# Automatic drone charging dock with battery exchange

**Who and why**
- For a grid utility that inspects its substations by drone and buys by open tender.
- No pilot on site: the dock launches the drone, takes it back, shelters it and gives it a charged battery.
- 100 a year. A premium product: availability outweighs price.

**The drone (given)**
- 535 long, 605 wide, 295 mm high; 4.8 kg.
- Four 16 mm legs on discs 30 mm across and 10 high, 400 mm apart lengthwise and 583 across.
- Lands within 50 mm of its mark, by two infrared lights 610 mm apart.
- Battery 150 x 82 x 52 mm, 1.2 kg, 10 Ah. It slides out rearward, over the middle of the feet and 173 mm above their soles. Plugging in takes up to 100 N.

**Targets**
- Touchdown to ready for take-off with a fresh battery: 120 s.
- Seven flights in a row, then one every 90 minutes.
- Landing surface at least 1.0 m above ground, clear of grass and snow.

**Site**
- Neighbouring equipment on both sides: at most 1,300 mm wide, open or shut.
- At most 2,400 mm long when open, and 1,650 mm high with weather sensors.
- At most 500 kg without drone and batteries; bolted to a concrete slab.
- -20 to 50 °C, IP55 when shut.
- Snow or leaves on top mustn't fall in. Weather sensors and aerials stay in place and working while it is open.
- 230 V single phase, at most 2,200 W; Ethernet.

**People and faults**
- Crews work beside it. Whatever moves within their reach stops on contact.
- A 100 kg person may step on any low part that opens, without lasting damage.
- After a mains failure it can still recover the drone for 20 minutes.
- With no power at all, a crew can open it by hand.

**Design reasoning**

**What governs the design**

The hard cases are a high landing surface under a low height limit, a narrow site, and a drone that lands up to 50 mm off its mark but must offer its battery to a gripper. The loads are 4.8 kg on the extended deck, 100 N at the battery plug, and a foot on whatever opens low down.

**1. Fixed roof, front door, swinging deck**

Two roof leaves that open sideways, each about 570 mm wide, would make the dock some 2,280 mm wide; 1,300 is allowed. A lid that moves rearward takes snow, sensors and aerials with it. So the roof stays fixed and the front opens.

A straight drawer keeps the deck at one height. It needs 1,000 (deck) + 295 (drone) + 20 (clearance) + 124 (roof) + 272 (sensors) = 1,711 mm, against 1,650. I therefore swing the deck on cranks: 891 mm in and 548 mm down. Outside it stands at 1,137 mm, inside at 589.

**2. Four links that keep the deck level**

Each side has an upper bar and a lower link with pins 620 mm apart, forming a parallelogram. The deck's two pins are 403 mm apart on a slanting line, so the cranks never line up with it. They come nearest, 19°, with the deck out. There the links stand 403 x sin 18.7° = 129 mm apart. Platform and drone, about 18 kg acting 0.38 m ahead of the lower pins, put 67 N m / 0.13 m = 0.5 kN into the two bars together. Beside its pin hole a bar has 26 x 15 mm, so even one alone would see only 500 / 390 = 1.3 MPa. One lower link alone, 67 x 15 mm, would bear the drive's 400 N m cap at 400,000 / 11,200 = 36 MPa; 6061-T6 yields at about 240. The lower link has a knee, which doesn't alter its motion.

Drive torque: 18 kg x 9.81 x 0.62 m = 109 N m, about 130 with the links. A 1.27 N m servo with a 50:1 reducer gives only 57 N m at 90% efficiency. A 15:60 chain raises this to 228 N m. At the capped peak of 400 N m the chain pulls 400 / 0.121 = 3.3 kN; the reducer's bearings take 4 kN.

The drive sits on one side, so a 35 mm cross shaft carries half the load torque to the other. It winds up by 0.3°, or 3 mm at the pins. A 25 mm shaft would wind nearly four times as far.

**3. A door that yields to a foot**

The door is a welded tray of 3 mm aluminium, about 14 kg: 14 x 9.81 x 0.36 m = 49 N m. A self-locking 10 kN ram turns it. Its lever arm is only 26 mm with the door open, so the weight puts 1.9 kN on the ram.

A rigid anchorage would take a person's whole moment through that short arm. The ram's rear pin therefore sits in a fork held forward by disc springs at 4.0 kN. Under a foot the fork gives about 3 mm, the door sinks 9° and its edge rests on the ground. A 2 mm steel tray would load the ram with about 3.7 kN and use up nearly all the preload.

Shutting against the seals takes an estimated 175 N m. The 255 N m limit there means 3.8 kN at the 67 mm arm, 5% under the preload. Disc springs this thick may be 7.5% weak, so each stack must be measured and shimmed, or the fork may give there. The estimated 175 N m needs only 2.6 kN.

Ten safety edges guard the closing gaps: two on the jambs, two in the lower wing seals, two in the sill seals, one on the plinth, two in the upper wing seals and one in the lintel seal. The full torque is released only in the last degree; before that the drive allows about 150 N at the door's edge. At the lintel and the upper wing seals this limit alone wouldn't do. Their seats slant, so the door bears on them through a lever of only 0.38 to 0.70 m: a finger there would take up to 150 x 0.93 / 0.38 = 367 N. In the last degree, while the gaps still close by up to 700 x sin 1° = 12 mm, it would take up to 255 / 0.38 = 671 N.

These three seals are therefore switching profiles, like the sill's. The shut door squeezes them by at most 0.36 x 13.5 = 4.9 mm; they switch beyond 6 mm and then have about 13.5 - 4 - 6 = 3.5 mm left to give. At 9° a second the gaps would close at up to 110 mm/s and use that up in 0.03 s. Over the last 20° the drive therefore slows to 2° a second: 24 mm/s, which leaves 0.14 s to stop in. The lower wing seals are only 11 mm high and switch beyond 5 mm; their upper ends close just as fast, and 11 - 4 - 5 = 2 mm leaves 0.08 s there. Whether the door stops within both times is to be tested, as are sealing, closing torque and false trips with the door shut.

**4. Centring from the walls**

Pushers in the deck would need slots, motors and cables on the moving part. Instead, an arm on each side wall swings in between front and rear legs once the deck is stowed. The two arms sweep the rear feet into V-shaped rims, which fix position and heading. Pushing a battery in loads each arm with 50 N x 0.15 m = 7.5 N m; its geared stepper is rated at 15. Pulling one out draws the feet into the Vs.

The two beacons stand 115 mm ahead of the rear feet's landing places. At 55 mm, a foot that landed more than about 10 mm ahead would stand on a beacon's dome, which would tilt the drone by up to about 1° and lift the disc into the clamp arm's path. Now 115 - 30 - 15 = 70 mm are free against the 50 needed, with some left for a skewed landing. The drone's middle is aimed 85 mm ahead of the lights.

**5. One hand for drone and magazine**

- **Magazine:** eight slots serve eight batteries, with one always free for the pack that is out with the drone. The open fingers reach 68 mm from a slot's middle, and a neighbouring pack is 41 mm to its flank. A single row would therefore need 7 x 109 = 763 mm between end slots; two staggered tiers need 539.
- **Traverse and lift:** 600 and 500 mm, on ball screws and profile rails. The lift carries about 7 kg (69 N) and is rated at 360 N.
- **Reach:** 293 mm is needed at the drone. A single slide would leave its fixed rail about 20 mm from the stowed deck's edge as the hand rises. A belt-doubled telescope has 410 mm of reach and leaves 42 mm. The hand rises only in the middle, where the deck's rear edge flares open.
- **Grip:** conical studs seat in the battery's pockets. A 100 N pull wedges each jaw outward with 25 N; the gripper holds 60 N.

**6. Power, cables and water**

The charger gives 10 A, so a 10 Ah pack takes an hour plus its taper. The servos' 48 V is converted from the 24 V rail, so one 24 V, 18 Ah lead pack backs up every axis.

Energy chains carry the exchanger's cables, bent at eight or more cable diameters. The deck's cable is clipped inside the near lower link and flexes in two free lengths.

A drip tray roofs the magazine, and two gutters catch what runs off the deck's sides. The electronics stand on plates clear of the floor.

**Making 100 a year**

Nothing here repays press tools or castings.

- **Frame:** sawn S235 hollow section, drilled and welded in jigs, then powder-coated. The 6 mm floor is laser-cut and tapped.
- **Skins:** 2 mm DC01, laser-cut, folded and welded. The mass limit allows steel. Flat facets suit the press brake, with inner radii equal to the thickness.
- **Door:** 5052 sheet with 6063 spars, welded; hinge bores are reamed in line afterwards.
- **Links:** laser-cut blanks, each with the bores at both ends made in one set-up, since unequal centres would tilt the deck.
- **Exchanger:** bed and column from 6061-T6 plate; saddles and fingers milled.
- **Bought:** drives, ram, bearings, chain, rails, screws, gripper, safety edges, climate unit and power supplies.

**Assembly and service**

1. Weld and coat the frame; set rivet nuts and levelling screws.
2. Fit plinth and door, electronics, disc springs and ram.
3. Fit the magazine, drip tray and lead pack, then the exchanger from its bed upward.
4. Hang the chain wheel, fit bearings and links, and pass the cross shaft through. Add drive, chain and guards.
5. Build the platform and pin it to the links.
6. Fit climate unit, side shells, liners, clamps, gutters and switchgear, then lintel, rear panel, roof and hatch.
7. Test earthing and every safety edge; teach the clamp and battery positions.

For service, a rear hatch opens 800 x 680 mm, with the switchgear just inside. It hangs on two studs while its screws are out.

**Check against the brief**

| Target | Verdict |
|---|---|
| 120 s turnaround | To be tested: deck in and out 19 s, warnings 6, clamps 7, exchange about 55; these 87 s, with the door left open, leave 33 for acceleration and the drone's restart |
| Seven flights in a row | Met: eight packs |
| Then one every 90 min | To be tested: 60 min plus taper |
| Landing surface 1.0 m up | Met: 1,137 mm |
| Shelter for a drone 295 mm high | Met: its top stows at 589 + 295 = 884 mm, 34 below the cross shaft |
| Width 1,300 mm | Met: 1,143 |
| Open length 2,400 mm | Met: 2,091 over the hatch handles |
| Height 1,650 mm | Met: 1,482 over the wind cups |
| 500 kg | Met: 411 kg |
| Bolted to a slab | Met: four M12 anchors through the levelling screws |
| Landing within 50 mm, by lights 610 mm apart | Met: there is room for 55 lengthwise and 75 sideways |
| 100 N at the plug | To be tested: the reach is rated at exactly 100 N and peaks at 120, less friction; if it stalls, it needs a stronger stepper |
| -20 to 50 °C, IP55 | To be tested, once the door's heat loss and lag (below) are settled |
| Roof load, sensors and aerials | Met: the roof never moves |
| 230 V, 2,200 W; Ethernet | Met: both enter by rear glands; 600 / 0.9 + 250 / 0.88 + 700 = about 1,650 W |
| Stops on contact | Door: to be tested. Platform, and the exchanger behind the open door: missed |
| Step on the open door | To be tested, after working out whether the 3 mm floor dents between its folded edges and needs more ribs |
| 20 min without mains | Met by sum: 432 Wh stored; a 100 W standing load takes 33 Wh, and a minute of moves at 500 W 8; half the pack, if cold and aged, is still 216 |
| Opens without power | Met: wound by hand from a locked socket at the rear |
| Price | Not costed |

**Weak spots I accept or must settle**

- Neither the platform nor the exchanger, which can be reached through the open front, has a contact edge. At its torque cap the platform can push with 400 / 0.62 = 645 N, and on the way down its weight adds about 210 N. The warning sounder and two stop buttons reduce the risk but don't meet the target. The deck's front and rear edges, the platform's underside and the links need contact edges that stop the drive, its stopping distance to be tested. Room for them must be checked too: the exchanger's arm passes 13 mm below the stowed deck, and the platform dips to 18 mm above the gutters. A safety light curtain across the doorway must halt exchanger and clamp arms before a hand gets to them, at the risk of false stops in fog or snow.
- The clamp arms pass only 0.7 mm above the drone's foot discs. An error of 0.15° in the stowed cranks uses that up, so the stowed position needs careful setting. The tolerances of frame, deck and stands must be added up, and the arms raised or shimmed if 0.7 mm doesn't cover them.
- Centring relies on the feet sliding; friction above about 0.4 may jam them. The discs' material must be asked of the buyer and tried on the deck, wet and icy; low-friction strips may be needed.
- If the drone is centred on its feet, the hand's arm rises 48 mm inside its outline, and the boom then runs in to about 155 mm, beside the battery's path; the drone must be open there, which the buyer has yet to confirm.
- Seal pressure may make the door's far edge lag its heel by about 10 mm, an estimate for the water test to settle. At the lintel and upper wing seals that takes back at least 10 x 0.38 / 0.93 = 4 mm of a 3.5 to 4.9 mm squeeze, so they may leak: before that test the door needs more stiffness or a latch at its far edge.
- The door is a single uninsulated skin, which burdens the climate unit at both temperature limits. A heat balance must show whether 400 W of cooling is enough or the door needs a foam lining.

**Hands in the doorway: still to be drawn**

The platform's contact edges and the doorway's light curtain aren't in the model that follows yet, and they hold up its release.

design.py (build123d, millimetres) builds the pieces and their assembly, and ends with product, the parts list, where each made piece names the folder of its shop programs. Its other words: bodies: what moves as one, the first standing still; joins: how the copies of a body hold; joints: a tree, each at 0 in the pose drawn; loops: pins that close a linkage; couples: gears, screws, belts and cables; cables: drawn only; order: each copy with the way it comes from, and how far; show: about six seconds of the product at work; stands: false if it is held, hung or bolted down; mounted: what a wall, door or bench holds; carries: the load of its use; yearly: how many are made in a year; spec: the ratings, loads, sizes and flows of such a product; drives: what moves each axis; tools: tool points with their payload; unit: two parts of one bought reducer or screw. Part 1 of 6:

FILE: design.py
"""Side-opening drone dock with battery exchange. x runs from the door to the back, z up from the ground; it stands fully open."""
import functools
import math
from collections import namedtuple
from contextlib import contextmanager

from build123d import *


# ---- Skin: corners of the facets on the +y side, as single coordinates or (x, z)
SKIN_T = 2
CORNER_GAP, SEAM_GAP = 0.3, 0.1  # before welding: between flanges of one sheet, and between two sheets
SIDE_Y = 571.5
ROOF_Z, ROOF_Y = 1209, 474
ROOF_FRONT_X, ROOF_REAR_X = -483, 503
EAVE_X, EAVE_Z = 484, 1151
CORNER_X, CORNER_Z = 544, 1087
VISOR_FRONT_X = -580
VISOR_REAR_X = 575
RIM_FRONT, RIM_REAR = (-343, 836), (323, 955)  # upper rim of the sunken flank
FLANK_DEPTH = 28
FLANK_FRONT, FLANK_REAR_X = (-287, 697), 347  # its deepest corners
FLANK_TIP, FLANK_HEEL = (-483, 42), (544, 93)
SKIRT_Z, ARCH_Z = 2, 33
SKIRT_X = (-503, -429, -412, 419, 433, 498)  # front foot, arch, rear foot
RECESS_Y = 553  # the panel that the door's wing closes over
JAMB_X, JAMB_Y, JAMB_Z = -533, 513, 284
PLINTH_X, PLINTH_Y, PLINTH_SIDE_Y = -598, 498, 565.5
PLINTH_Z, PLINTH_KNEE_Z = 138, 90
PLINTH_EDGE_W, PLINTH_EDGE_H, PLINTH_EDGE_GRIP = 8, 9, 8  # a safety edge is pushed onto the plinth's rim, right across under the door
LINTEL_Z = 1085.5
SEAL_W, SEAL_H, LOW_SEAL_H, SEAL_WALL = 10, 13.5, 11, 2  # hollow sponge profiles, squeezed 26 to 36% by the shut door at about 0.08 N/mm
LINTEL_SEAL_L, UPPER_SEAL_L = 1126, 305
LINTEL_SEAL_AT, UPPER_SEAL_AT, LOWER_SEAL_AT = 8.5, -16, 11.5  # from the soffit's root, and from the upper ends of the jamb's returns
HEEL_LEDGE_Z, HEEL_LEDGE_XS, HEEL_SEAL_T, HEEL_WIPE = 148, (-566, -556), 12, 1  # at each jamb's foot a ledge carries the seals that close the door's corner
EDGE_W, EDGE_H, EDGE_LOW_Z, EDGE_LEAD_Z = 10, 11, HEEL_LEDGE_Z + HEEL_SEAL_T, 200  # safety edge on each jamb's front flange
FOAM_T, SPONGE_T = 20, 25
LEDGE_XS, LEDGE_Z, LEDGE_LIP, SKIRT_SEAL_H, SKIRT_SQUEEZE = (-452, 520), 65, 20, 6, 1.8  # the shell's slotted brackets set the squeeze

# ---- Frame
WALL = 3
BASE_W, BASE_H, BASE_Y, BASE_Z = 40, 60, 519, 65
BASE_FRONT_X, FRONT_X, REAR_X = -510, -452, 545
TUBE_W, TUBE_H, TUBE_Y = 40, 30, 524
POST_TOP_Z = 1080
FLOOR_T, FLOOR_Y = 6, 504
RIVET_NUT_D, RIVET_NUT_HEAD, RIVET_NUT_L = 9, 12, 16  # M6, countersunk head
CAMERA_SCREW_Y, DRAIN_D = 35, 30
BASE_TOP_Z = BASE_Z + BASE_H / 2
FLOOR_Z = BASE_TOP_Z + FLOOR_T
INNER_Y = TUBE_Y - TUBE_H / 2
RAIL_TOP_Z = POST_TOP_Z + TUBE_W
RAIL_REAR_X = 525
POST_XS = (FRONT_X + TUBE_W / 2, 0, REAR_X - TUBE_W / 2)
BEAM_XS = (POST_XS[0], 0, 220, 470)
BEAM_Z = RAIL_TOP_Z + TUBE_H / 2
FOOT_XS, FOOT_W, FOOT_L, FOOT_H, FOOT_Y = (-485, 463), 70, 84, BASE_Z - BASE_H / 2, 498
GROUND_BOLT_X, GROUND_BOLT_Y, LEVELLER_D = 17, 476, 20  # M12 anchors pass through hollow levelling screws; the front ones are reached between the open door and the sill
LIFT_PAD, LIFT_PAD_X = (80, 30, 8), 350  # jacks and lifting bars bear on these, 6 below the skirt
SHELL_BRACKET_XS, SHELL_REACH = (-330, 110, 380), 44
ROOF_BRACKET_Y, LINTEL_SCREW_Y = 400, 300
LINER_T, LINER_ZS, LINER_SCREW_ZS = 2, (165, 865), (470, 800)
STIFFENER_W, STIFFENER_T = 20, 6  # on each liner: an upright, and a brace that slants down to its foot
UPRIGHT_X, BRACE_TOP_X, BRACE_ANGLE, BRACE_TOE = -145, -380, 20, 5
REAR_SCREW_ZS = (150, 450, 750, 1040)
SILL_Z, SILL_X, SILL_Y, SILL_GAP = 146, -486, RECESS_Y - SKIN_T - 0.5, 36
SILL_SEAL_L, SILL_LEAD = RECESS_Y - SKIN_T - SILL_GAP, (-480, 108)
GROMMET_BORE, GROMMET_HOLE, GROMMET_LIP = 3, 6, 1.5

# ---- Door, as it lies open
DOOR_T = 3
DOOR_PIVOT = (-571.5, 173.5)
DOOR_HEEL_X, DOOR_HEEL_Z, DOOR_HEEL_Y = -553, 274, 541
DOOR_FACE_X, DOOR_FACE_Y, DOOR_FACE_Z = -1502, 476, 145
DOOR_TIP_X, DOOR_Y, DOOR_EDGE_Z = -1480, 561, 192
DOOR_PEAK = (-1230, 394)
DOOR_SWING = 90
LUG_T, LUG_R = 8, 13
POST_HEAD_R, HINGE_SLOT = 27, 20  # each post's round head fills its slot in the door's face, so that no finger enters
HINGE_Y, HINGE_POST_T, HINGE_GAP = 160, 12, 1.5
HINGE_PIN_D = 12
CLIP_GROOVE_D, CLIP_GROOVE_W, CLIP_PLAY = 9, 1.2, 0.8  # DIN 6799, size 9; the play takes up the forks' welding and coat
RIB_Y, RIB_L, RIB_TOP_Z = 24, 300, 191
HINGE_GRIP, RAM_GRIP = HINGE_POST_T + 2 * (HINGE_GAP + LUG_T), 2 * RIB_Y + LUG_T
SPAR_W, SPAR_H, SPAR_Z = 30, 50, 194  # two tubes behind the heel twist the ram's torque out to the door's sides
DOOR_GUSSET_L, DOOR_GUSSET_TOE = 180, 4  # in line with each spar's end, a gusset leads that torque along the bevel
DOOR_EARTH, POST_EARTH = (-535, 172), (-530, 80)
LEVER_R, LEVER_ANGLE = 75, -6
RAM_ANCHOR, RAM_EYE_W, RAM_ROD_D, RAM_STROKE = (-181, 245), 37, 25, 105
LEVER_PIN = (DOOR_PIVOT[0] + LEVER_R * math.cos(math.radians(LEVER_ANGLE)), DOOR_PIVOT[1] + LEVER_R * math.sin(math.radians(LEVER_ANGLE)))
RAM_L = math.dist(LEVER_PIN, RAM_ANCHOR)
# The ram's rear pin sits in a fork that disc springs hold forward with 4.0 kN. A foot on the open door drives it back: after 3 mm, at 5.4 kN,
# the door has sunk 9 degrees and its edge lies on the ground, which takes the rest. The springs lift it again
RAM_GIVE, RAM_TAIL_W, FORK_W, FORK_H, FORK_XS = 3.5, 25, 39, 30, (-14, 21, 39)
DISC, DISC_COUNT, DISC_STACK_L, SEAT_T, SEAT_H, GUIDE_SLEEVE_D = (35.5, 18.3, 2), 17, 40, 10, 40, 18  # EN 16983, series A: 2.8 high when free, the stack 47.6
SEAT_X = RAM_ANCHOR[0] + FORK_XS[2] + DISC_STACK_L
RAM_MOTOR_V, RAM_WINDER_U = 58, 74  # its gearbox has a second input, for winding by hand

# ---- Platform linkage: a parallelogram whose lower crank is bent
UPPER_PIN, LOWER_PIN = (-1087, 1049), (-703, 926)
CRANK = (620, 10)  # from each pin to its pivot
UPPER_PIVOT = (UPPER_PIN[0] + CRANK[0], UPPER_PIN[1] + CRANK[1])
LOWER_PIVOT = (LOWER_PIN[0] + CRANK[0], LOWER_PIN[1] + CRANK[1])
PLATFORM_SWING = 115
LINK_T, LINK_Y = 15, 494.8  # outer face
BAR_W, BAR_POCKETS, BAR_POCKET_D, BAR_POCKET_DEPTH = 41, (176, 376), 20, 4
LINK_W, LINK_RISE, LINK_KNEE = 67, 13, 310
PIN_D, PIN_SEAT = 15, 8
LINK_CLIPS = (185, 290, 420, 510)  # cable clips, by their x from the pin; the deck's edge passes between the first two
ANCHOR_CLIP, ARCH_TOP_Z, ARCH_R = (10, 960), 1078, 55  # from a clip on a pillar, the platform's cable arches over the near hub
PLATE_T, PLATE_Y = 10, 468  # side plate, outer face
PLATE_HOLES = [(-776, 994), (-766, 994)]
ANCHOR_T, ANCHOR_XS, ANCHOR_LOW_Z, ANCHOR_SCREW_ZS = 10, (-492, 20), 870, (900, 1020)
HOME_R, HOME_LOBE_W, HOME_LOBE_ANGLE = 72, 24, -31  # a lobe on the near link meets the switch above the shaft, over the last 4 degrees only
HOME_SWITCH = (LOWER_PIVOT[0], LOWER_PIVOT[1] + HOME_R)
HOME_GAP, SWITCH_L = 1.5, 34  # the switch is screwed in until it stands so far from the lobe, and locked by its nut
SHAFT_D, SHAFT_L, LEAD_IN = 35, 1110, 0.5
KEY_W, KEY_H, KEY_L, KEY_SEAT = 10, 8, 50, 5  # DIN 6885
HUB_D, HUB_L, HUB_FLANGE_D, HUB_FLANGE_T, HUB_PCD = 55, 52, 96, 10, 78
DOWEL_D, DOWEL_L = 6, 20  # ISO 2338; it clocks each link to its hub's keyway
BEARING_BOLTS, BEARING_FLANGE_T, BEARING_GRUB_Z = 92, 16, 37.4  # UCF207
CHAIN_PITCH, CHAIN_ROLLER, CHAIN_LINKS, PINION_TEETH, WHEEL_TEETH = 12.7, 8.51, 76, 15, 60  # ISO 606, 08B-1
CHAIN_Y, CHAIN_ANGLE, CHAIN_TAKE_UP, SPROCKET_GRUB = -430, 30, 8, 15
GUARD_XS, GUARD_ZS, GUARD_Y, GUARD_TAB = (-225, 172), (794, 1100), -446, 19
MOTOR_PLATE_T, MOTOR_PLATE_Y, REDUCER_PCD, REDUCER_PILOT = 8, -401, 70, 50  # a drone that has landed off centre passes inside this plate

# ---- Deck: its rear edge runs out to two tips, and between them flares into a deep notch
DECK_T, DECK_Z, DECK_RIM = 3, 1137, 16
DECK_FRONT_X, DECK_REAR_X, DECK_Y = -1443, -767, 470
DECK_NOSE_Y, DECK_SHOULDER_X = 367, -1330
DECK_TIP = (-684, 288)
DECK_NOTCH_XS, DECK_NOTCH_Y, DECK_NOTCH_R = (-1036, -843), 68, 12  # from its end to where it flares
COLLAR_T, COLLAR_H = 3, 20  # a strip lines the notch, and stands 4 above the deck
DECK_UNDER_Z = DECK_Z - DECK_T
DECK_RIB_XS, SHORT_RIB_XS, DECK_RIB_T, DECK_RIB_H, RIB_SCREW_Z = (-1301, -1206, -1112), (-925, -828), 12, 30, 1114
DECK_SCREW_YS = (-300, -85, 85, 300)
SHORT_RIB_Y, SHORT_RIB_SCREW_YS, RIB_HOLE_D = 115, (230, 420), 12  # the short ribs end beside the notch
TIE, TIE_SIZE = (-1313, 1096.5), 15
VEE_T, VEE_NOSE, VEE_ROOT, VEE_KNEE = 6, (-915, 74), (-755, 290), (-815, 416)  # each raised rim's inner wall is a V that opens forward
VEE_SCREWS = [(-858, 100), (-788, 195), (-722, 289), (-800, 430)]  # from below
BEACON_D, BEACON_H, BEACON_X, BEACON_Y = 60, 8, -1005, 305  # two shallow lenses, which the drone's camera steers by in the dark
BEACON_STEM_L = 14
JUNCTION, JUNCTION_BOX, JUNCTION_SCREW_PITCH, SOCKET_PITCH, SOCKET_L = (-847, -365), (22, 76, 24), 60, 16, 6

# ---- Centring, on the stowed deck: from each side wall an arm swings in between the drone's front and rear leg. The two sweep the rear feet
# inward and back until they seat in the rims' Vs, which fix x, y and heading; the arms then lie over those feet and hold them down
DRONE_FOOT_D, DRONE_LEG_D, DRONE_FOOT_PITCH = 30, 16, 400  # its feet are discs 10 high, as far apart across as the two Vs
LANDING_X = -1090  # its middle may land 55 ahead of this or behind it, and 75 to either side: the rear feet then stand clear of the lenses and the rims
CLAMP_PIVOT, CLAMP_Z, CLAMP_SWING = (100, 440), 600, 100  # the arms pass 11 above the deck
CLAMP_W, CLAMP_T, CLAMP_HUB_D, CLAMP_GAP = 20, 20, 44, 4
# Each arm is crooked: its two slopes lead a leg along the V's walls, without wedging it, into the crook. From the pivot, along the wall and toward the bay
CLAMP_SHOULDER, CLAMP_CROOK, CLAMP_TIP = (75, 32), (146, -17), (290, 25)
CLAMP_SHAFT_D, CLAMP_KEY_W, CLAMP_KEY_R, CLAMP_KEYWAY_R = 14, 5, 9, 9.3  # DIN 6885
GEARBOX_D, GEARBOX_L, GEARBOX_PILOT, GEARBOX_PCD = 60, 70, 40, 52  # planetary gearbox, size 60
CLAMP_MOTOR_W, CLAMP_MOTOR_L = 57, 150  # NEMA 23, with gearbox and drive
STAND_XS, STAND_SCREW_ZS, STAND_SHELF_W, STAND_GUSSET = (-12, 20), (650, 720), 68, (50, 130)  # each stand is an upright on the middle post, with a shelf for the drive

# ---- The small screw axis: u along the travel toward the motor, v across, w off the mounting face
MINI_H, MINI_PITCH, MINI_BOLTS = 16, 40, (20, 25)  # miniature rail 15
STEPPER_BOLTS, STEPPER_W, STEPPER_L, STEPPER_DRIVE_L, STEPPER_SOCKET_V = 31, 30, 60, 20, 24  # NEMA 17, with its drive on its back
NUT_BOLTS = 16  # Tr8 flange nut
BRACKET_T, BRACKET_FOOT = 3, (22, 42)

# ---- Exchanger: u along the travel away from the motor, v across, w off the bed
TRAVERSE_STROKE, LIFT_STROKE, BOOM_STROKE, JAW_STROKE = 600, 500, 205, 20
TRAVERSE_LEAD, LIFT_LEAD, REACH_LEAD = 10, 5, 4
GANTRY_X, BED_W, TRAVERSE_BED_T, COLUMN_T = 400, 110, 10, 15
RAIL_V, RAIL_PITCH, RAIL_H, RAIL_BOLTS = 40, 60, 28, 26  # profile rail 15
SCREW_W, SUPPORT_L, SUPPORT_V, SUPPORT_US = 23, 75, 35, (-12, -55)
SADDLE_L, SADDLE_W, SADDLE_U, SADDLE_BOLTS = 60, 44, 40, (44, 80)
SADDLE_BOSS_W, SADDLE_LOW = 40, 6
BALL_NUT_D, BALL_NUT_PCD, NUT_SEAT_D, NUT_SEAT_L = 24, 32, 24.04, 31
COLUMN_CLIP_ZS = (380, 570, 760)
SERVO_PCD, SERVO_PILOT = 46, 30
BED_SCREW_US = (110, 385, 660)
FOOT_T, FOOT_SCREW_ZS, FOOT_SCREW_V = 6, (220, 260), 20
ARM_T, ARM_Y, ARM_DROP, ARM_XS, ARM_TOP = 10, 111, 45, (138, 505), 78
ARM_CLIP_XS, ARM_CLIP_Z = (240, 400), 71
# The reach is a telescope: a screw drives the boom along the arm, and two belts round the boom's idlers drive the wrist as far again along the boom, 410 in all
REACH_RAIL, REACH_RAIL_X, REACH_SCREW, REACH_X, REACH_MOTOR_X = 300, 300, 265, 424, 452
REACH_STOP_D, REACH_STOP_H, REACH_STOP_V, REACH_OVERRUN = 10, 8, 13, 3
BOOM_T, BOOM_H, BOOM_XS, BOOM_RAIL, BOOM_CARRIAGE_PITCH = 10, 34, (180, 462), 250, 44
NUT_ANGLE_X, NUT_ANGLE_Y, NUT_ANGLE_W, NUT_ANGLE_SCREW_XS = 413, 83, 26, (358, 380)
IDLER_XS, IDLER_D, BELT_T, BELT_Z = (188, 444), 18 * 3 / math.pi, 2.4, 25.5  # HTD 3M, 9 wide, 18 teeth
BELT_CLAMP, BELT_CLAMP_X, BELT_CLAMP_SCREWS = (20, 14, 16), 418, 10
WRIST_T, WRIST_X, GRIPPER_L, GRIPPER_BOLTS = 4, 382, 60, (50, 28)
JAW_Y, JAW_T, JAW_BOLTS, JAW_PINION_D = 40, 12, 16, 10
FINGER_T, FINGER_L, FINGER_H, FINGER_STUD_X, FINGER_STUDS = 8, 50, 30, -40, 18
STUD_D, STUD_TIP_D, STUD_H, STUD_SEAT = 10, 5, 5, 0.4  # the cones seat in the battery's pockets before the finger meets its side
SPARE_Y, SPARE_Z, SPARE_GRIP = 2.5, 6, 1  # travel left beyond the last slot, so that its place can be taught
PARK_LIFT = 190  # the hand parks this far up its stroke: above the drip tray and below the stowed deck, where traverse and reach have their whole run
MAGAZINE_REACH = 247
# One section of energy chain serves all three axes; each is fixed at the middle of its travel, and bends at 8 or more of its cables' diameters
DRAG_R, LIFT_DRAG_R, DRAG_H, DRAG_W, DRAG_END_L, DRAG_END_FLOOR, DRAG_END_US = 56, 45, 14, 24, 30, 3, (-22, -12)
TRAVERSE_DRAG_X, LIFT_DRAG_X, LIFT_DRAG_Z, REACH_DRAG_Z, WRIST_TAB_X, WRIST_TAB_Y = 526, 485, 48, 47, 425, ARM_Y - 2 * DRAG_R

# ---- Magazine and electrics
BATTERY = (150, 82, 52)
SLOT_PITCH, SLOT_COUNT, SLOT_X = 77, 8, -110
FREE_SLOT = 3  # its battery, the eighth, is out with the drone
SLEEVE, SLEEVE_MOUTH = (115, 90, 60), 2
SLEEVE_SCREW_XS, CONTACT_X, CONTACT_BOLTS = (-90, -15), -122, 36
SHELF_T, SHELF_Z, SHELF_Y, SHELF_XS = 6, 331, 385, (-136, 5)
SHELF_FOOT_Y, SHELF_FOOT_XS = 408, (-110, -20)
TRAY_T, TRAY_Z, TRAY_XS, TRAY_Y, TRAY_LIP = 2, 424, (-175, 129), 443, 15  # roofs the magazine, and catches what drips through the stowed deck's notch
TRAY_POST_Y, TRAY_POST_XS, TRAY_DRAIN = 362, (-110, -20), (80, 400)
SPIGOT_D, SPIGOT_BORE, SPIGOT_L, HOSE_D, HOSE_L = 10, 7, 25, 14, 340
GUTTER_XS, GUTTER_Y, GUTTER_W, GUTTER_Z = (-490, 230), 470, 60, FLOOR_Z + 160  # under the deck's side rims and the links, which swing too low for the tray
GUTTER_POST_XS, GUTTER_DRAIN_X, GUTTER_HOSE_L = (-380, -20), -120, 180
PANEL_T, PANEL_Z, PANEL_XS, PANEL_Y = 4, FLOOR_Z + 12, (-442, -150), 428
PANEL_SCREWS = [(x, y) for x in (-402, -160) for y in (-418, -60, 418)]
SUPPLY_XS, SUPPLY_YS = (-142, 14), (-377, 340)  # like the electrical plate, the supplies' plate stands clear of the floor
SUPPLY_SCREWS = [(x, y) for x in (-134, 6) for y in (-350, -60, 310)]
COVER_T, COVER_Z, COVER_XS, COVER_Y, COVER_SCREW_XS, COVER_SCREW_Y = 1.5, 294, (-447, -166), 438, (-390, -200), 454
BACKUP, BACKUP_X, STRAP_SCREW_Y = (181, 334, 77), 150, 186
CLIMATE_XS, CLIMATE_Y, CLIMATE_H, CLIMATE_SCREW_Y, CLIMATE_PLUG = (195, 543), 250, 132, 264, (250, -262, -70)
CLIMATE_EARTH = (280, -CLIMATE_Y, CLIMATE_PLUG[2])  # its earth terminal, M4
HATCH_Y, HATCH_ZS, HATCH_LAP, HATCH_RIM, GASKET_T = 400, (250, 930), 26, 16, 3
HATCH_GASKET_T, GASKET_GAP, HATCH_SWITCH, DRIP_LIP, DRIP_LIP_Z = 6, 4, (-413, 770), (900, 18, 28), 968
HANDLE_Y, HANDLE_L, HANDLE_H, HANDLE_D = 250, 120, 36, 10
GLAND_YS, GLAND_Z = (-425, -385), 135
AERIAL, AERIAL_DROP, WINDOW_D, WINDOW_FLANGE_D = (100, 190), 25, 150, 180  # the satellite aerial looks up through a flush plastic window in the roof
RELEASE, RELEASE_L, RELEASE_BEND = (-335, 186), 34, 60  # the socket from which the door is wound open without power
STOP_BUTTON, SOUNDER, FRONT_STOP_BUTTON, BUTTON_DEPTH = (-462, 820), (-462, 900), (-270, 630), 16  # the front one is on the far flank, beside the door
MAIN_SWITCH, MAIN_SWITCH_L = (-462, 260), 62
BOARD_T, BOARD_LIFT = 1.6, 8
CONTROLLER, CONTROLLER_AT = (100, 160), (-385, 190)
CHARGE_BOARD, CHARGE_BOARD_AT = (100, 220), (-210, 250)
CONTROLLER_SOCKETS = {name: (x, y) for x, names in ((-40, ("supply", "stop", "home", "sounder")), (40, ("drives", "computer", "charge board", "wind", "rain")))
                      for name, y in zip(names, range(-52, 53, 26))}
CHARGE_SOCKETS = {**{f"slot {k + 1}": (35, 25 * k - 87.5) for k in range(SLOT_COUNT)}, "charger": (-33, 40), "bus": (-38, -80)}
CLIP_D, CLIP_ARM = 7, 11  # cable clip: its cable, and from there to its screw
RISER_X, RISER_PITCH, RISER_LANES, COMB_ZS, COMB_DEPTH = 370, 10, range(3, 13), (400, 750), 6  # cables up the near wall
EARTH_STUD, FLOOR_EARTH, TOOTH_T, LUG_EYE_T = (-345, -75), (440, -440), 0.7, 1.6
CLINCH_D, CLINCH_HOLE, CLINCH_STUD_L = 8.7, 6.4, 20  # M5
WELD_NUT_H = 6.5  # DIN 929, M8 x 1
DIN_X, DIN_ZS, DIN_SCREW_ZS = 440, (400, 800), (408, 792)  # the switchgear stands on the near wall, just inside the hatch

# ---- Weather sensors
MAST_X, RAIN_X = -281, -93
MAST_D, MAST_H, MAST_FLANGE_D, MAST_FLANGE_T, MAST_PCD = 72, 114, 94, 4, 84
MAST_WINDOW = (30, 6, 100)
MAST_WALL, MAST_TOP_T, MAST_HOLE_D = 4, 10, 22
STUB_D, STUB_H, STUB_STUD_L, STUB_PCD = 12, 90, 12, 47  # the mast is of plastic: inside it the aerials for the drone and for the cellular network stand above the steel roof
PILLAR_D, PILLAR_H, PILLAR_PCD = 8, 32, 56
CUP_D, CUP_R, CUP_Z = 41, 85, 252
RAIN_BOSSES, RAIN_BOSS_D, RAIN_BOSS_PCD, RAIN_BOSS_ZS = 6, 12, 80, (50, 66)

X, Y, Z = Vector(1, 0, 0), Vector(0, 1, 0), Vector(0, 0, 1)
SIDES = (-1, 1)
LOW = (Align.CENTER, Align.CENTER, Align.MIN)
PITCH = {3: 0.5, 4: 0.7, 5: 0.8, 6: 1, 8: 1.25, 10: 1.5, 12: 1.75, 20: 2.5}
CLEAR = {3: 3.4, 4: 4.5, 5: 5.5, 6: 6.6, 8: 9, 10: 11}
SINK = {3: 6.72, 4: 8.96, 5: 11.2, 8: 17.92}  # ISO 10642 heads


# ---- Features
HOLES = []


def piece(make):
    """Builds a piece once, and keeps its hole table with it."""
    @functools.cache
    @functools.wraps(make)
    def made(*args):
        start = len(HOLES)
        part = make(*args)
        part.holes, HOLES[start:] = HOLES[start:], []
        return part
    return made


def spots(out, points):
    """Places on a face that looks toward out."""
    return [Plane(Vector(p), z_dir=out).location for p in points]


def grid(du, dv, centre=(0, 0)):
    return [(centre[0] + a * du / 2, centre[1] + b * dv / 2) for a in SIDES for b in SIDES]


def ring(d, count, start=45, centre=(0, 0)):
    return [(centre[0] + d / 2 * math.cos(a), centre[1] + d / 2 * math.sin(a)) for a in (math.radians(start + 360 * k / count) for k in range(count))]


def row(length, pitch, centre=0):
    """Places along a rail, evenly about its middle."""
    count = int((length - 12) // pitch) + 1
    return [centre + (k - (count - 1) / 2) * pitch for k in range(count)]


def top(points, z):
    return spots(Z, [(*p, z) for p in points])


def bore(kind, d, places, depth, blind=False, sink=0):
    core = d - PITCH[d] if kind == "tap" else d
    drilled = depth + (3 * PITCH[d] if kind == "tap" and blind else 0)
    with Locations(*places):
        Cylinder(d / 2, depth, align=(Align.CENTER, Align.CENTER, Align.MAX), mode=Mode.SUBTRACT)
        if blind:
            Cylinder(core / 2, drilled, align=(Align.CENTER, Align.CENTER, Align.MAX), mode=Mode.SUBTRACT)
            with Locations((0, 0, -drilled)):
                Cone(0, core / 2, 0.3 * core, align=(Align.CENTER, Align.CENTER, Align.MAX), mode=Mode.SUBTRACT)
        if sink:
            Cone(d / 2, sink / 2, (sink - d) / 2, align=(Align.CENTER, Align.CENTER, Align.MAX), mode=Mode.SUBTRACT)
    HOLES.extend(dict(kind=kind, d=d, at=p.position, out=Plane(p).z_dir, depth=depth, blind=blind, sink=sink) for p in places)


def tapped(m, places, depth, blind=False):
    bore("tap", m, places, depth, blind)


def drilled(d, places, depth):
    bore("drill", d, places, depth)


def reamed(d, places, depth, lead_in=0.5):
    bore("ream", d, places, depth, sink=d + 2 * lead_in)


def countersunk(m, places, depth):
    bore("drill", CLEAR[m], places, depth, sink=SINK[m])


def nut_seats(places):
    """For rivet nuts in a tube's wall."""
    bore("drill", RIVET_NUT_D, places, WALL, sink=RIVET_NUT_HEAD)


def block(xs, ys, zs, mode=Mode.ADD):
    with Locations((sum(xs) / 2, sum(ys) / 2, sum(zs) / 2)):
        Box(abs(xs[1] - xs[0]), abs(ys[1] - ys[0]), abs(zs[1] - zs[0]), mode=mode)


def rod(d, start, way, length, mode=Mode.ADD):
    with Locations(*spots(way, [start])):
        Cylinder(d / 2, length, align=LOW, mode=mode)


def outline(*corners):
    """A face through corners (x, y) or (x, y, radius)."""
    with BuildSketch(mode=Mode.PRIVATE) as shape:
        points = [c[:2] for c in corners]
        turn = sum(a[0] * b[1] - a[1] * b[0] for a, b in zip(points, points[1:] + points[:1]))
        Polygon(*(points if turn > 0 else points[::-1]), align=None)
        for x, y, r in (c for c in corners if len(c) > 2):
            fillet(shape.vertices().sort_by_distance((x, y, 0))[0], r)
    return shape.sketch


def slot(length, width):
    with BuildSketch(mode=Mode.PRIVATE) as shape:
        SlotOverall(length, width)
    return shape.sketch


def turned(*profile, mode=Mode.ADD):
    """Revolves a half section of (radius, z) about z."""
    revolve(Plane.XZ * outline(*profile), Axis.Z, mode=mode)


def tube(w, h, length):
    """Steel hollow section along z."""
    with BuildSketch(mode=Mode.PRIVATE) as section:
        RectangleRounded(w, h, 1.5 * WALL)
        RectangleRounded(w - 2 * WALL, h - 2 * WALL, 0.5 * WALL, mode=Mode.SUBTRACT)
    extrude(section.sketch, length / 2, both=True)


# ---- Folded sheet
def normal_of(points):
    return sum((a.cross(b) for a, b in zip(points, points[1:] + points[:1])), Vector()).normalized()


def edges_of(points):
    return list(zip(points, points[1:] + points[:1]))


def shared(first, second):
    """The numbers of two facets' edges that lie on one another."""
    for i, (a, b) in enumerate(edges_of(first)):
        way = (b - a).normalized()
        for j, (c, d) in enumerate(edges_of(second)):
            low, high = sorted(((c - a).dot(way), (d - a).dot(way)))
            if max((c - a).cross(way).length, (d - a).cross(way).length) < 0.01 and min(high, (b - a).length) - max(low, 0) > 1:
                return i, j


def facets(facing, base, *flanges):
    """A sheet's show face: its base, which looks toward facing, and flanges as (number of the facet that it folds from, corners)."""
    base = [Vector(p) for p in base]
    out = [(None, base if normal_of(base).dot(facing) > 0 else base[::-1])]
    for parent, corners in flanges:
        corners = [Vector(p) for p in corners]
        i, j = shared(out[parent][1], corners)
        (a, b), (c, d) = edges_of(out[parent][1])[i], edges_of(corners)[j]
        out.append((parent, corners[::-1] if (b - a).dot(d - c) > 0 else corners))
    return out


def folded(sheet, t, *neighbours, relief=0):
    """Thickens the facets inward, rounds each fold to an inner radius of t, and leaves a weld seam where other edges meet.
    With relief, a corner at which two folds meet is cut back by so much."""
    others = [corners for s in (sheet, *neighbours) for _, corners in s]
    fold_edges = []
    for k, (parent, corners) in enumerate(sheet):
        n, back, folds = normal_of(corners), [0] * len(corners), set()
        for m, other in enumerate(others):
            if m != k and (meet := shared(corners, other)):
                a, b = edges_of(corners)[meet[0]]
                half = math.tan(math.radians(n.get_angle(normal_of(other))) / 2)
                ridge = normal_of(other).dot((b - a).cross(n)) > 0
                fold = m == parent or m < len(sheet) and sheet[m][0] == k
                folds |= {meet[0]} if fold else set()
                back[meet[0]] = (t + t * ridge) * half if fold else t * ridge * half + (CORNER_GAP if m < len(sheet) else SEAM_GAP) / 2
        lines = [(a + n.cross(b - a).normalized() * s, (b - a).normalized()) for (a, b), s in zip(edges_of(corners), back)]
        flat = [p + u * ((q - p).cross(v).dot(n) / u.cross(v).dot(n)) for (p, u), (q, v) in zip(lines[-1:] + lines[:-1], lines)]
        cut = [relief * ({i % len(corners), (i - 1) % len(corners)} <= folds) for i in range(len(corners) + 1)]
        fold_edges.append([(a + (b - a).normalized() * cut[i], b - (b - a).normalized() * cut[i + 1]) for i, (a, b) in enumerate(edges_of(flat))])
        extrude(Face(Wire.make_polygon([p for i, (a, b) in enumerate(fold_edges[k]) for p in ((a, b) if cut[i + 1] else (a,))])), t, dir=-n)
        if parent is not None:
            i, j = shared(sheet[parent][1], corners)
            (a, b), (c, d), up = fold_edges[parent][i], fold_edges[k][j], normal_of(sheet[parent][1])
            way = (b - a).normalized()
            start, end = a + way * max((d - a).dot(way), 0), a + way * min((c - a).dot(way), (b - a).length)
            ridge = n.dot(way.cross(up)) > 0
            section = Face(Wire.make_polygon([start, end, end - up * t, start - up * t]))
            revolve(section, Axis(start + up * (-2 * t if ridge else t), up.cross(n)), up.get_angle(n))


def channel(points, width, facing):
    """Facets of a strip bent along (x, z) points, width across y; the first leg is the base."""
    legs = [[(a[0], -width / 2, a[1]), (a[0], width / 2, a[1]), (b[0], width / 2, b[1]), (b[0], -width / 2, b[1])] for a, b in zip(points, points[1:])]
    return facets(facing, legs[0], *enumerate(legs[1:]))


def on_plane(a, b, c, x=None, y=None, z=None):
    """The point of the plane a b c that has the two coordinates given."""
    n, known = (b - a).cross(c - a), Vector(x or 0, y or 0, z or 0)
    way = X if x is None else Y if y is None else Z
    return known + way * ((a - known).dot(n) / way.dot(n))


def across(p):
    return Vector(p.X, -p.Y, p.Z)


def span(a, b):
    """The facet between two points and their mirror images."""
    a, b = Vector(a), Vector(b)
    return [a, b, across(b), across(a)]


def flap(a, b, way):
    return [a, b, b + way, a + way]


def at_y(point, y):
    return Vector(point[0], y, point[1])


def handed(side):
    """Mirrors what is drawn for the +y side into the -y side's piece, with its hole table."""
    if side < 0:
        mirror(about=Plane.XZ, mode=Mode.REPLACE)
        for hole in HOLES:
            hole.update(at=across(hole["at"]), out=across(hole["out"]))


# ---- Skin
ROOF_F, ROOF_R = Vector(ROOF_FRONT_X, ROOF_Y, ROOF_Z), Vector(ROOF_REAR_X, ROOF_Y, ROOF_Z)
EAVE_F, EAVE_R = Vector(-EAVE_X, SIDE_Y, EAVE_Z), Vector(EAVE_X, SIDE_Y, EAVE_Z)
CORNER_F, CORNER_R = Vector(-CORNER_X, SIDE_Y, CORNER_Z), Vector(CORNER_X, SIDE_Y, CORNER_Z)
VISOR_F = on_plane(ROOF_F, EAVE_F, CORNER_F, x=VISOR_FRONT_X, y=ROOF_Y)
VISOR_R = on_plane(ROOF_R, EAVE_R, CORNER_R, x=VISOR_REAR_X, y=ROOF_Y)
RIM_F, RIM_R = at_y(RIM_FRONT, SIDE_Y), at_y(RIM_REAR, SIDE_Y)
DEEP_F = at_y(FLANK_FRONT, SIDE_Y - FLANK_DEPTH)
DEEP_R = on_plane(RIM_F, RIM_R, DEEP_F, x=FLANK_REAR_X, y=DEEP_F.Y)


def on_flank(x, z):
    return on_plane(DEEP_F, DEEP_R, Vector(SKIRT_X[-1], SIDE_Y, SKIRT_Z), x=x, z=z)


def on_ridge(z):
    """The edge that runs from the front foot up to the door's notch."""
    return TIP + (RIM_F - TIP) * ((z - TIP.Z) / (RIM_F.Z - TIP.Z))


TIP, HEEL = on_flank(*FLANK_TIP), on_flank(*FLANK_HEEL)
KITE_F, KITE_R = [ROOF_F, VISOR_F, CORNER_F, EAVE_F], [ROOF_R, VISOR_R, CORNER_R, EAVE_R]
EAVE = [ROOF_F, ROOF_R, EAVE_R, EAVE_F]
ROOF = facets(Z, span(ROOF_F, ROOF_R), (0, EAVE), (0, map(across, EAVE)))
VISORS = {end: facets(Z, span(*kite[:2]), (0, kite), (0, map(across, kite))) for end, kite in (("front", KITE_F), ("rear", KITE_R))}
SHOULDER = facets(Y, [CORNER_F, EAVE_F, EAVE_R, CORNER_R, RIM_R, RIM_F], (0, [RIM_F, RIM_R, DEEP_R, DEEP_F]), (0, [RIM_R, CORNER_R, DEEP_R]))
SKIRT = [on_flank(x, z) for x, z in zip(SKIRT_X, (SKIRT_Z, SKIRT_Z, ARCH_Z, ARCH_Z, SKIRT_Z, SKIRT_Z))]
FLANK = facets(Y, [*SKIRT, HEEL, DEEP_R, DEEP_F, TIP], (0, [TIP, DEEP_F, RIM_F]), (0, [HEEL, DEEP_R, CORNER_R]))
NOTCH_TOP = CORNER_F + (RIM_F - CORNER_F) * ((JAMB_X + CORNER_X) / (RIM_F.X + CORNER_X))
NOTCH_LOW = on_ridge(PLINTH_Z + 1)
RECESS = [Vector(p.X, RECESS_Y, p.Z) for p in (NOTCH_TOP, RIM_F, NOTCH_LOW, Vector(JAMB_X, 0, NOTCH_LOW.Z))]
JAMB_TOP_Z = NOTCH_TOP.Z - 14
JAMB = facets(Y, RECESS, (0, [RECESS[0], RECESS[1], RIM_F - Y * 2.05, NOTCH_TOP - Y * 2.05]), (0, [RECESS[1], RECESS[2], NOTCH_LOW - Y * 2.9, RIM_F - Y * 2.9]),
              (0, [(JAMB_X, y, z) for y, z in ((RECESS_Y, EDGE_LOW_Z), (RECESS_Y, JAMB_TOP_Z), (JAMB_Y, JAMB_TOP_Z), (JAMB_Y, JAMB_Z),
                                               (RECESS_Y - EDGE_W, JAMB_Z), (RECESS_Y - EDGE_W, EDGE_LOW_Z))]))  # narrow where the door's heel swings past
PLINTH_TOP, PLINTH_KNEE = Vector(PLINTH_X, PLINTH_Y, PLINTH_Z - PLINTH_EDGE_H), Vector(PLINTH_X, PLINTH_Y, PLINTH_KNEE_Z)
TOE_TOP, TOE_KNEE = Vector(-CORNER_X, PLINTH_SIDE_Y, PLINTH_TOP.Z), Vector(-CORNER_X, PLINTH_SIDE_Y, PLINTH_KNEE_Z)
TOE_SLOPE = Vector(SKIRT_X[0] - 1, PLINTH_SIDE_Y, SKIRT_Z) - TOE_KNEE
PLINTH = facets(-X, span(PLINTH_TOP, PLINTH_KNEE), (0, span(PLINTH_KNEE, PLINTH_KNEE + TOE_SLOPE)))
TOE = facets(Y, [PLINTH_TOP, TOE_TOP, TOE_KNEE, PLINTH_KNEE], (0, [PLINTH_KNEE, TOE_KNEE, TOE_KNEE + TOE_SLOPE * (2 / 3), PLINTH_KNEE + TOE_SLOPE]),
             (0, [TOE_TOP + Z * PLINTH_EDGE_H, (on_ridge(PLINTH_Z).X - 1, PLINTH_SIDE_Y, PLINTH_Z), (TIP.X - 1, PLINTH_SIDE_Y, TIP.Z), TOE_KNEE + TOE_SLOPE, TOE_KNEE]))
SOFFIT_F, SOFFIT_R = VISOR_F + Vector(5, -2, -2.5), Vector(3 - CORNER_X, SIDE_Y - 7, LINTEL_Z)
LINTEL = facets(-Z, span(SOFFIT_R, (FRONT_X, SOFFIT_R.Y, LINTEL_Z)), (0, span(SOFFIT_R, SOFFIT_F)),
                (0, span((FRONT_X, INNER_Y - 6, LINTEL_Z), (FRONT_X, INNER_Y - 6, BEAM_Z + TUBE_H / 2))))
DOOR_TIP, DOOR_KNEE = Vector(DOOR_TIP_X, DOOR_Y, DOOR_EDGE_Z), Vector(DOOR_HEEL_X, DOOR_Y, DOOR_EDGE_Z)
DOOR_FACE_F, DOOR_FACE_R = Vector(DOOR_FACE_X, DOOR_FACE_Y, DOOR_FACE_Z), Vector(DOOR_HEEL_X, DOOR_FACE_Y, DOOR_FACE_Z)
DOOR_BEVEL = [DOOR_FACE_F, DOOR_FACE_R, DOOR_KNEE, DOOR_TIP]
DOOR_WING = [DOOR_TIP, DOOR_KNEE, Vector(DOOR_HEEL_X, DOOR_Y, DOOR_HEEL_Z), at_y(DOOR_PEAK, DOOR_Y)]
DOOR_HEEL = [DOOR_FACE_R, DOOR_FACE_R + (DOOR_KNEE - DOOR_FACE_R) * ((DOOR_HEEL_Y - DOOR_FACE_Y) / (DOOR_Y - DOOR_FACE_Y)),
             Vector(DOOR_HEEL_X, DOOR_HEEL_Y, DOOR_HEEL_Z)]  # stops short of the wing, so that the jamb passes between them
DOOR = facets(-Z, span(DOOR_FACE_F, DOOR_FACE_R), (0, DOOR_HEEL + [across(p) for p in DOOR_HEEL[::-1]]), (0, span(DOOR_FACE_F, DOOR_TIP)))
WING = facets(-Z, DOOR_BEVEL, (0, DOOR_WING))
MAST_SCREWS = ring(MAST_PCD, 4, centre=(MAST_X, 0))
HATCH_SCREW_Y, HATCH_SCREW_ZS = HATCH_Y + HATCH_LAP / 2, (HATCH_ZS[0] - HATCH_LAP / 2, HATCH_ZS[1] + HATCH_LAP / 2)
HATCH_HANGERS = [(s * HATCH_SCREW_Y / 2, HATCH_SCREW_ZS[1]) for s in SIDES]  # two studs carry the hatch while its screws are out
HATCH_HOLES = [(k * HATCH_SCREW_Y / 2, z) for k in range(-2, 3) for z in HATCH_SCREW_ZS] + [
    (s * HATCH_SCREW_Y, HATCH_SCREW_ZS[0] + k * (HATCH_SCREW_ZS[1] - HATCH_SCREW_ZS[0]) / 3) for s in SIDES for k in (1, 2)]
HATCH_SCREWS = [p for p in HATCH_HOLES if p not in HATCH_HANGERS]
HANDLE_SCREWS = grid(2 * HANDLE_Y, HANDLE_L, (0, sum(HATCH_ZS) / 2))
STUBS = ring(STUB_PCD, 4, -90, (MAST_X, 0))[:2]  # opposite the mast's two windows
FRONT_STOP = Plane(on_flank(*FRONT_STOP_BUTTON), z_dir=normal_of(FLANK[0][1])).location
SHELL_Y, EDGE_LEAD_TOP_Z = RECESS_Y - EDGE_W, JAMB_TOP_Z - 15  # leads run between the posts and the side shells
LOWER_SEAL_LEAD = (on_ridge(EDGE_LEAD_Z).X - 10, EDGE_LEAD_Z)
UPPER_SEAL_LEAD = (RIM_F.X - 20, RIM_F.Z + 15)  # at the near upper wing seal's lower end
REAR_SCREWS = [(s * TUBE_Y, z) for s in SIDES for z in REAR_SCREW_ZS]


def both(sheet):
    """A +y side's facets with those of the -y side."""
    return sheet + [(None, [across(p) for p in corners[::-1]]) for _, corners in sheet]


@piece
def make_visor(end):
    with BuildPart() as visor:
        folded(VISORS[end], SKIN_T, ROOF, both(SHOULDER))
    return visor.part


@piece
def make_roof():
    with BuildPart() as roof:
        folded(ROOF, SKIN_T, both(SHOULDER), *VISORS.values())
        drilled(20.5, top([(MAST_X, 0), (RAIN_X, 0)], ROOF_Z), SKIN_T)
        drilled(CLEAR[4], top(MAST_SCREWS, ROOF_Z), SKIN_T)
        drilled(8.5, top(STUBS, ROOF_Z), SKIN_T)
        drilled(WINDOW_D + 0.6, top([AERIAL], ROOF_Z), SKIN_T)
    return roof.part


@piece
def make_aerial_window():
    """Its flange is bonded under the roof; its face lies flush."""
    with BuildPart() as window:
        rod(WINDOW_FLANGE_D, (0, 0, 0), -Z, SKIN_T)
        rod(WINDOW_D, (0, 0, 0), Z, SKIN_T)
    return window.part


@piece
def make_aerial_bracket():
    """A hat whose brims are welded under the roof, at z = 0."""
    half = [(WINDOW_FLANGE_D / 2 + 22, 0), (WINDOW_FLANGE_D / 2 + 4, 0), (WINDOW_FLANGE_D / 2 + 4, -AERIAL_DROP)]
    with BuildPart() as bracket:
        folded(channel(half + [(-x, z) for x, z in half[::-1]], 40, Z), SKIN_T)
        drilled(12.5, top([(0, 0)], -AERIAL_DROP), SKIN_T)
    return bracket.part


@piece
def make_shoulder(side):
    with BuildPart() as shoulder:
        folded(SHOULDER, SKIN_T, FLANK, ROOF, *VISORS.values())
        handed(side)
    return shoulder.part


@piece
def make_flank(side):
    with BuildPart() as flank:
        folded(FLANK, SKIN_T, SHOULDER)
        if side > 0:
            drilled(22.5, [FRONT_STOP], SKIN_T)
        handed(side)
    return flank.part


@piece
def make_jamb(side):
    with BuildPart() as jamb:
        folded(JAMB, SKIN_T, relief=2)
        drilled(4, spots(-X, [(JAMB_X, SHELL_Y, EDGE_LEAD_TOP_Z)]) + spots(Y, [at_y(LOWER_SEAL_LEAD, RECESS_Y)]), SKIN_T)  # the safety edges' leads
        if side < 0:
            drilled(4, spots(Y, [at_y(UPPER_SEAL_LEAD, RECESS_Y)]), SKIN_T)
        handed(side)
    return jamb.part


@piece
def make_heel_ledge():
    """Slotted over the jamb's foot and welded. Drawn for the +y side; turned over, it serves the other."""
    inner, outer, root = DOOR_HEEL_Y + 1.5, RECESS_Y + 2 + SEAL_W, JAMB_X + 2 * SKIN_T
    with BuildPart() as ledge:
        extrude(outline((HEEL_LEDGE_XS[0], inner, 2), (SILL_X + 1, inner), (SILL_X + 1, RECESS_Y - SKIN_T), (root, RECESS_Y - SKIN_T), (root, RECESS_Y + 0.2),
                        (NOTCH_LOW.X, RECESS_Y + 0.2, 2), (NOTCH_LOW.X, outer), (HEEL_LEDGE_XS[1], outer, 2), (HEEL_LEDGE_XS[0], RECESS_Y, 2)), SKIN_T / 2, both=True)
    return ledge.part

@piece
def make_heel_seal():
    """Lies on the ledge: the door's heel wipes its inner side, and the door's bevel comes down on its front end."""
    inner, outer, root = DOOR_HEEL_Y - HEEL_WIPE, RECESS_Y + 2, JAMB_X + 2 * SKIN_T
    with BuildPart() as seal:
        extrude(outline((HEEL_LEDGE_XS[0], inner), (SILL_X + 1, inner), (SILL_X + 1, RECESS_Y - SKIN_T), (root, RECESS_Y - SKIN_T), (root, outer),
                        (HEEL_LEDGE_XS[0] + 2, outer), (HEEL_LEDGE_XS[0], RECESS_Y)), HEEL_SEAL_T / 2, both=True)
    return seal.part


@piece
def make_plinth():
    with BuildPart() as plinth:
        folded(PLINTH, SKIN_T, both(TOE))
    return plinth.part


@piece
def make_plinth_corner(side):
    with BuildPart() as corner:
        folded(TOE, SKIN_T, PLINTH)
        handed(side)
    return corner.part


@piece
def make_lintel():
    with BuildPart() as lintel:
        folded(LINTEL, SKIN_T)
        for s in SIDES:
            rod(7, (FRONT_X, s * LINTEL_SCREW_Y, BEAM_Z), -X, SKIN_T, Mode.SUBTRACT)
    return lintel.part


@piece
def make_door_skin():
    with BuildPart() as door:
        folded(DOOR, DOOR_T, both(WING))
        for s in SIDES:  # slots for the hinge posts, the ribs and the lugs
            block((DOOR_PIVOT[0] - HINGE_SLOT, DOOR_HEEL_X), (s * HINGE_Y - 7.5, s * HINGE_Y + 7.5), (DOOR_FACE_Z, RIB_TOP_Z + 0.2), Mode.SUBTRACT)
            for y, w in ((s * RIB_Y, LUG_T + 0.4), (s * HINGE_Y, HINGE_GRIP + 0.4)):
                block((DOOR_HEEL_X - 3 * DOOR_T, DOOR_HEEL_X), (y - w / 2, y + w / 2), (DOOR_FACE_Z, RIB_TOP_Z + 0.2), Mode.SUBTRACT)
    return door.part


@piece
def make_wing(side):
    with BuildPart() as wing:
        folded(WING, DOOR_T, DOOR)
        handed(side)
    return wing.part


@piece
def make_rear_panel():
    """Drawn in y and z, seen from behind."""
    wide, narrow = SIDE_Y - 1.5, ROOF_Y - 4
    half = [(TUBE_Y + 15, BASE_Z - 15), (wide, FLANK_HEEL[1] + 10), (wide, CORNER_Z - 9), (narrow, EAVE_Z + 2)]
    with BuildPart() as panel:
        with BuildSketch():
            add(outline(*half, *[(-y, z) for y, z in half[::-1]]))
            with Locations((0, sum(HATCH_ZS) / 2)):
                RectangleRounded(2 * HATCH_Y, HATCH_ZS[1] - HATCH_ZS[0], 12, mode=Mode.SUBTRACT)
            with Locations((0, RAIL_TOP_Z - CLIMATE_H / 2)), GridLocations(240, 18, 2, 6):  # condenser air, in and out
                SlotOverall(200, 8, mode=Mode.SUBTRACT)
            for d, points in ((7, REAR_SCREWS), (20.5, [(y, GLAND_Z) for y in GLAND_YS]), (22.5, [STOP_BUTTON, SOUNDER, MAIN_SWITCH, RELEASE]), (8.5, [HATCH_SWITCH]), (5, HATCH_HANGERS)):
                with Locations(*points):
                    Circle(d / 2, mode=Mode.SUBTRACT)
        extrude(amount=SKIN_T)
        drilled(CLEAR[5], top(HATCH_SCREWS, SKIN_T), SKIN_T)
    return panel.part


@piece
def make_drip_lip():
    """Welded to the rear panel at x = 0; it sheds rain clear of the hatch and stiffens the opening's top."""
    length, leg, reach = DRIP_LIP
    with BuildPart() as lip:
        folded(channel([(SKIN_T, leg), (SKIN_T, 4), (reach, 0)], length, X), SKIN_T)
    return lip.part


@piece
def make_hatch():
    """Its rim stands outward and keeps it flat between the screws."""
    corners = [(y, z) for y, z in grid(2 * (HATCH_Y + HATCH_LAP + 3 * SKIN_T), HATCH_ZS[1] - HATCH_ZS[0] + 2 * (HATCH_LAP + 3 * SKIN_T), (0, sum(HATCH_ZS) / 2))]
    corners[2:] = corners[:1:-1]
    rim = [(0, [(*a, 0), (*b, 0), (*b, HATCH_RIM), (*a, HATCH_RIM)]) for a, b in edges_of(corners)]
    with BuildPart() as hatch:
        folded(facets(-Z, [(*c, 0) for c in corners], *rim), SKIN_T, relief=2)
        drilled(6, top(HATCH_HOLES, SKIN_T), SKIN_T)
        drilled(CLEAR[5], top(HANDLE_SCREWS, SKIN_T), SKIN_T)
    return hatch.part


@piece
def make_hatch_gasket():
    with BuildPart() as gasket:
        with BuildSketch():
            with Locations((0, sum(HATCH_ZS) / 2)):
                RectangleRounded(2 * (HATCH_Y + HATCH_LAP), HATCH_ZS[1] - HATCH_ZS[0] + 2 * HATCH_LAP, 10)
                RectangleRounded(2 * HATCH_Y, HATCH_ZS[1] - HATCH_ZS[0], 12, mode=Mode.SUBTRACT)
            with Locations(*HATCH_HOLES, HATCH_SWITCH):
                Circle(4.3, mode=Mode.SUBTRACT)
        extrude(amount=HATCH_GASKET_T)
    return gasket.part


def foam(length, width, *holes):
    with BuildPart() as slab:
        with BuildSketch():
            RectangleRounded(length, width, 12)
            for x, y, d in holes:
                with Locations((x, y)):
                    Circle(d / 2, mode=Mode.SUBTRACT)
        extrude(amount=FOAM_T)
    return slab.part


@piece
def make_hatch_foam():
    return foam(2 * HATCH_Y - 10, HATCH_ZS[1] - HATCH_ZS[0] - 10, *[(y, z, 20) for y, z in grid(2 * HANDLE_Y, HANDLE_L)])


@piece
def make_wall_foam(length, rear=False):
    nuts = [(DIN_X - sum(POST_XS[1:]) / 2, z - sum(LINER_ZS) / 2, 20) for z in DIN_SCREW_ZS]
    return foam(length, LINER_ZS[1] - LINER_ZS[0] - 10, *nuts * rear)


@piece
def make_roof_foam():
    return foam(920, 2 * ROOF_BRACKET_Y - 70, (MAST_X, 0, 110), (RAIN_X, 0, 70), (*AERIAL, WINDOW_FLANGE_D + 54))


@piece
def make_liner():
    with BuildPart() as liner:
        with BuildSketch():
            add(outline((FRONT_X, LINER_ZS[0], 5), (REAR_X - 2, LINER_ZS[0], 5), (REAR_X - 2, LINER_ZS[1], 5), (FRONT_X, LINER_ZS[1], 5)))
            with Locations(*[(x, z) for x in POST_XS for z in LINER_SCREW_ZS], *[(POST_XS[1], z) for z in STAND_SCREW_ZS]):
                Circle(3.5, mode=Mode.SUBTRACT)
            with Locations(*[(DIN_X, z) for z in DIN_SCREW_ZS]):
                Circle(CLINCH_HOLE / 2, mode=Mode.SUBTRACT)
        extrude(amount=LINER_T)
    return liner.part


@piece
def make_wall_upright():
    with BuildPart() as bar:
        Box(STIFFENER_W, STIFFENER_T, LINER_ZS[1] - LINER_ZS[0])
    return bar.part


@piece
def make_wall_brace():
    """Drawn in x and z, from the liner's top edge down to the upright."""
    lean, foot = math.radians(BRACE_ANGLE), UPRIGHT_X - STIFFENER_W / 2
    front, rear = BRACE_TOP_X, BRACE_TOP_X + STIFFENER_W / math.cos(lean)
    knee, toe = (LINER_ZS[1] - run / math.tan(lean) for run in (foot - rear, foot - BRACE_TOE - front))
    with BuildPart() as brace:
        extrude(outline((front, LINER_ZS[1]), (rear, LINER_ZS[1]), (foot, knee), (foot, toe), (foot - BRACE_TOE, toe)), STIFFENER_T)
    return brace.part


def seal_section(h):
    return [(0, 0), (SEAL_W, 0), (SEAL_W, h - 2), (SEAL_W - 2, h), (2, h), (0, h - 2)]


def seal_hollow(h):
    near, far = SEAL_WALL, SEAL_W - SEAL_WALL
    return [(near, SEAL_WALL), (far, SEAL_WALL), (far, h - SEAL_WALL - 1), (far - 1, h - SEAL_WALL), (near + 1, h - SEAL_WALL), (near, h - SEAL_WALL - 1)]


@piece
def make_seal(length, h=SEAL_H, hollow=True):
    """Cut from a sponge profile, along z."""
    with BuildPart() as seal:
        extrude(outline(*seal_section(h)), length)
        if hollow:
            extrude(outline(*seal_hollow(h)), length, mode=Mode.SUBTRACT)
    return seal.part


@piece
def make_lower_wing_seal():
    """Down the jamb's return and, from a mitred corner, forward along the heel ledge. Drawn from y = 0."""
    head, corner = (at_y((p.X, p.Z), 0) for p in (RIM_F, on_ridge(HEEL_LEDGE_Z)))
    way = (corner - head).normalized()
    with BuildPart() as seal:
        with BuildLine():
            Polyline(head + way * LOWER_SEAL_AT, corner, (HEEL_LEDGE_XS[1], 0, HEEL_LEDGE_Z))
        with BuildSketch(Plane(head + way * LOWER_SEAL_AT + Y * SEAL_W, x_dir=-Y, z_dir=way)):
            add(outline(*seal_section(LOW_SEAL_H)))
            add(outline(*seal_hollow(LOW_SEAL_H)), mode=Mode.SUBTRACT)
        sweep(transition=Transition.RIGHT)
    return seal.part


PLINTH_EDGE_END = TOE_TOP + (PLINTH_TOP - TOE_TOP).normalized() * 7


@piece
def make_plinth_edge():
    """Its channel grips the plinth's rim; its two corners are mitred and bonded."""
    way = (across(PLINTH_TOP) - across(PLINTH_EDGE_END)).normalized()
    with BuildPart() as edge:
        with BuildLine():
            Polyline(across(PLINTH_EDGE_END), across(PLINTH_TOP), PLINTH_TOP, PLINTH_EDGE_END)
        with BuildSketch(Plane(across(PLINTH_EDGE_END), x_dir=Z.cross(way), z_dir=way)), Locations((-SKIN_T / 2, -PLINTH_EDGE_GRIP)):
            RectangleRounded(PLINTH_EDGE_W, PLINTH_EDGE_GRIP + PLINTH_EDGE_H, 2, align=(Align.CENTER, Align.MIN))
            Rectangle(SKIN_T - 0.2, PLINTH_EDGE_GRIP, align=(Align.CENTER, Align.MIN), mode=Mode.SUBTRACT)
        sweep(transition=Transition.RIGHT)
    return edge.part


LEDGE_ENDS = [on_flank(x, LEDGE_Z) - Y * (SKIN_T + SKIRT_SEAL_H - SKIRT_SQUEEZE) for x in LEDGE_XS]


@piece
def make_skirt_ledge(side):
    """Closes the wall from below: it reaches from the base rail toward the flank, and its lip carries a seal."""
    high, low = ([p + Z * (s * LEDGE_LIP / 2) for p in LEDGE_ENDS] for s in (1, -1))
    with BuildPart() as ledge:
        folded(facets(Z, high + [(p.X, BASE_Y + BASE_W / 2, p.Z) for p in high[::-1]], (0, high + low[::-1])), SKIN_T)
        handed(side)
    return ledge.part


@piece
def make_wall_plug():
    """Bedded in sealant before the front post, it closes the wall's end from the skirt seal up to the sill. Drawn in y and z."""
    low, high, rail = LEDGE_Z - SEAL_W / 2, SILL_Z - SKIN_T, BASE_Y + BASE_W / 2
    flank = [(on_flank(FRONT_X, z).Y - SKIN_T + SKIRT_SQUEEZE, z) for z in (low, high)]
    with BuildPart() as plug:
        extrude(outline((rail, low), *flank, (TUBE_Y, high), (TUBE_Y, BASE_TOP_Z), (rail, BASE_TOP_Z, WALL)), HEEL_SEAL_T)
    return plug.part


@piece
def make_ram_seal():
    """Fills the sill's gap; the ram's rod sinks through its slit as the door shuts. Drawn in y, and z from the sill's top."""
    with BuildPart() as seal:
        with BuildSketch():
            add(outline((-SILL_GAP, -46), (SILL_GAP, -46), (SILL_GAP, SEAL_H), (-SILL_GAP, SEAL_H)))
            add(Pos(0, -9) * Rot(0, 0, 90) * slot(RAM_ROD_D, RAM_ROD_D - 2), mode=Mode.SUBTRACT)
            Rectangle(1, 2 * SEAL_H, mode=Mode.SUBTRACT)
        extrude(amount=SPONGE_T)
    return seal.part
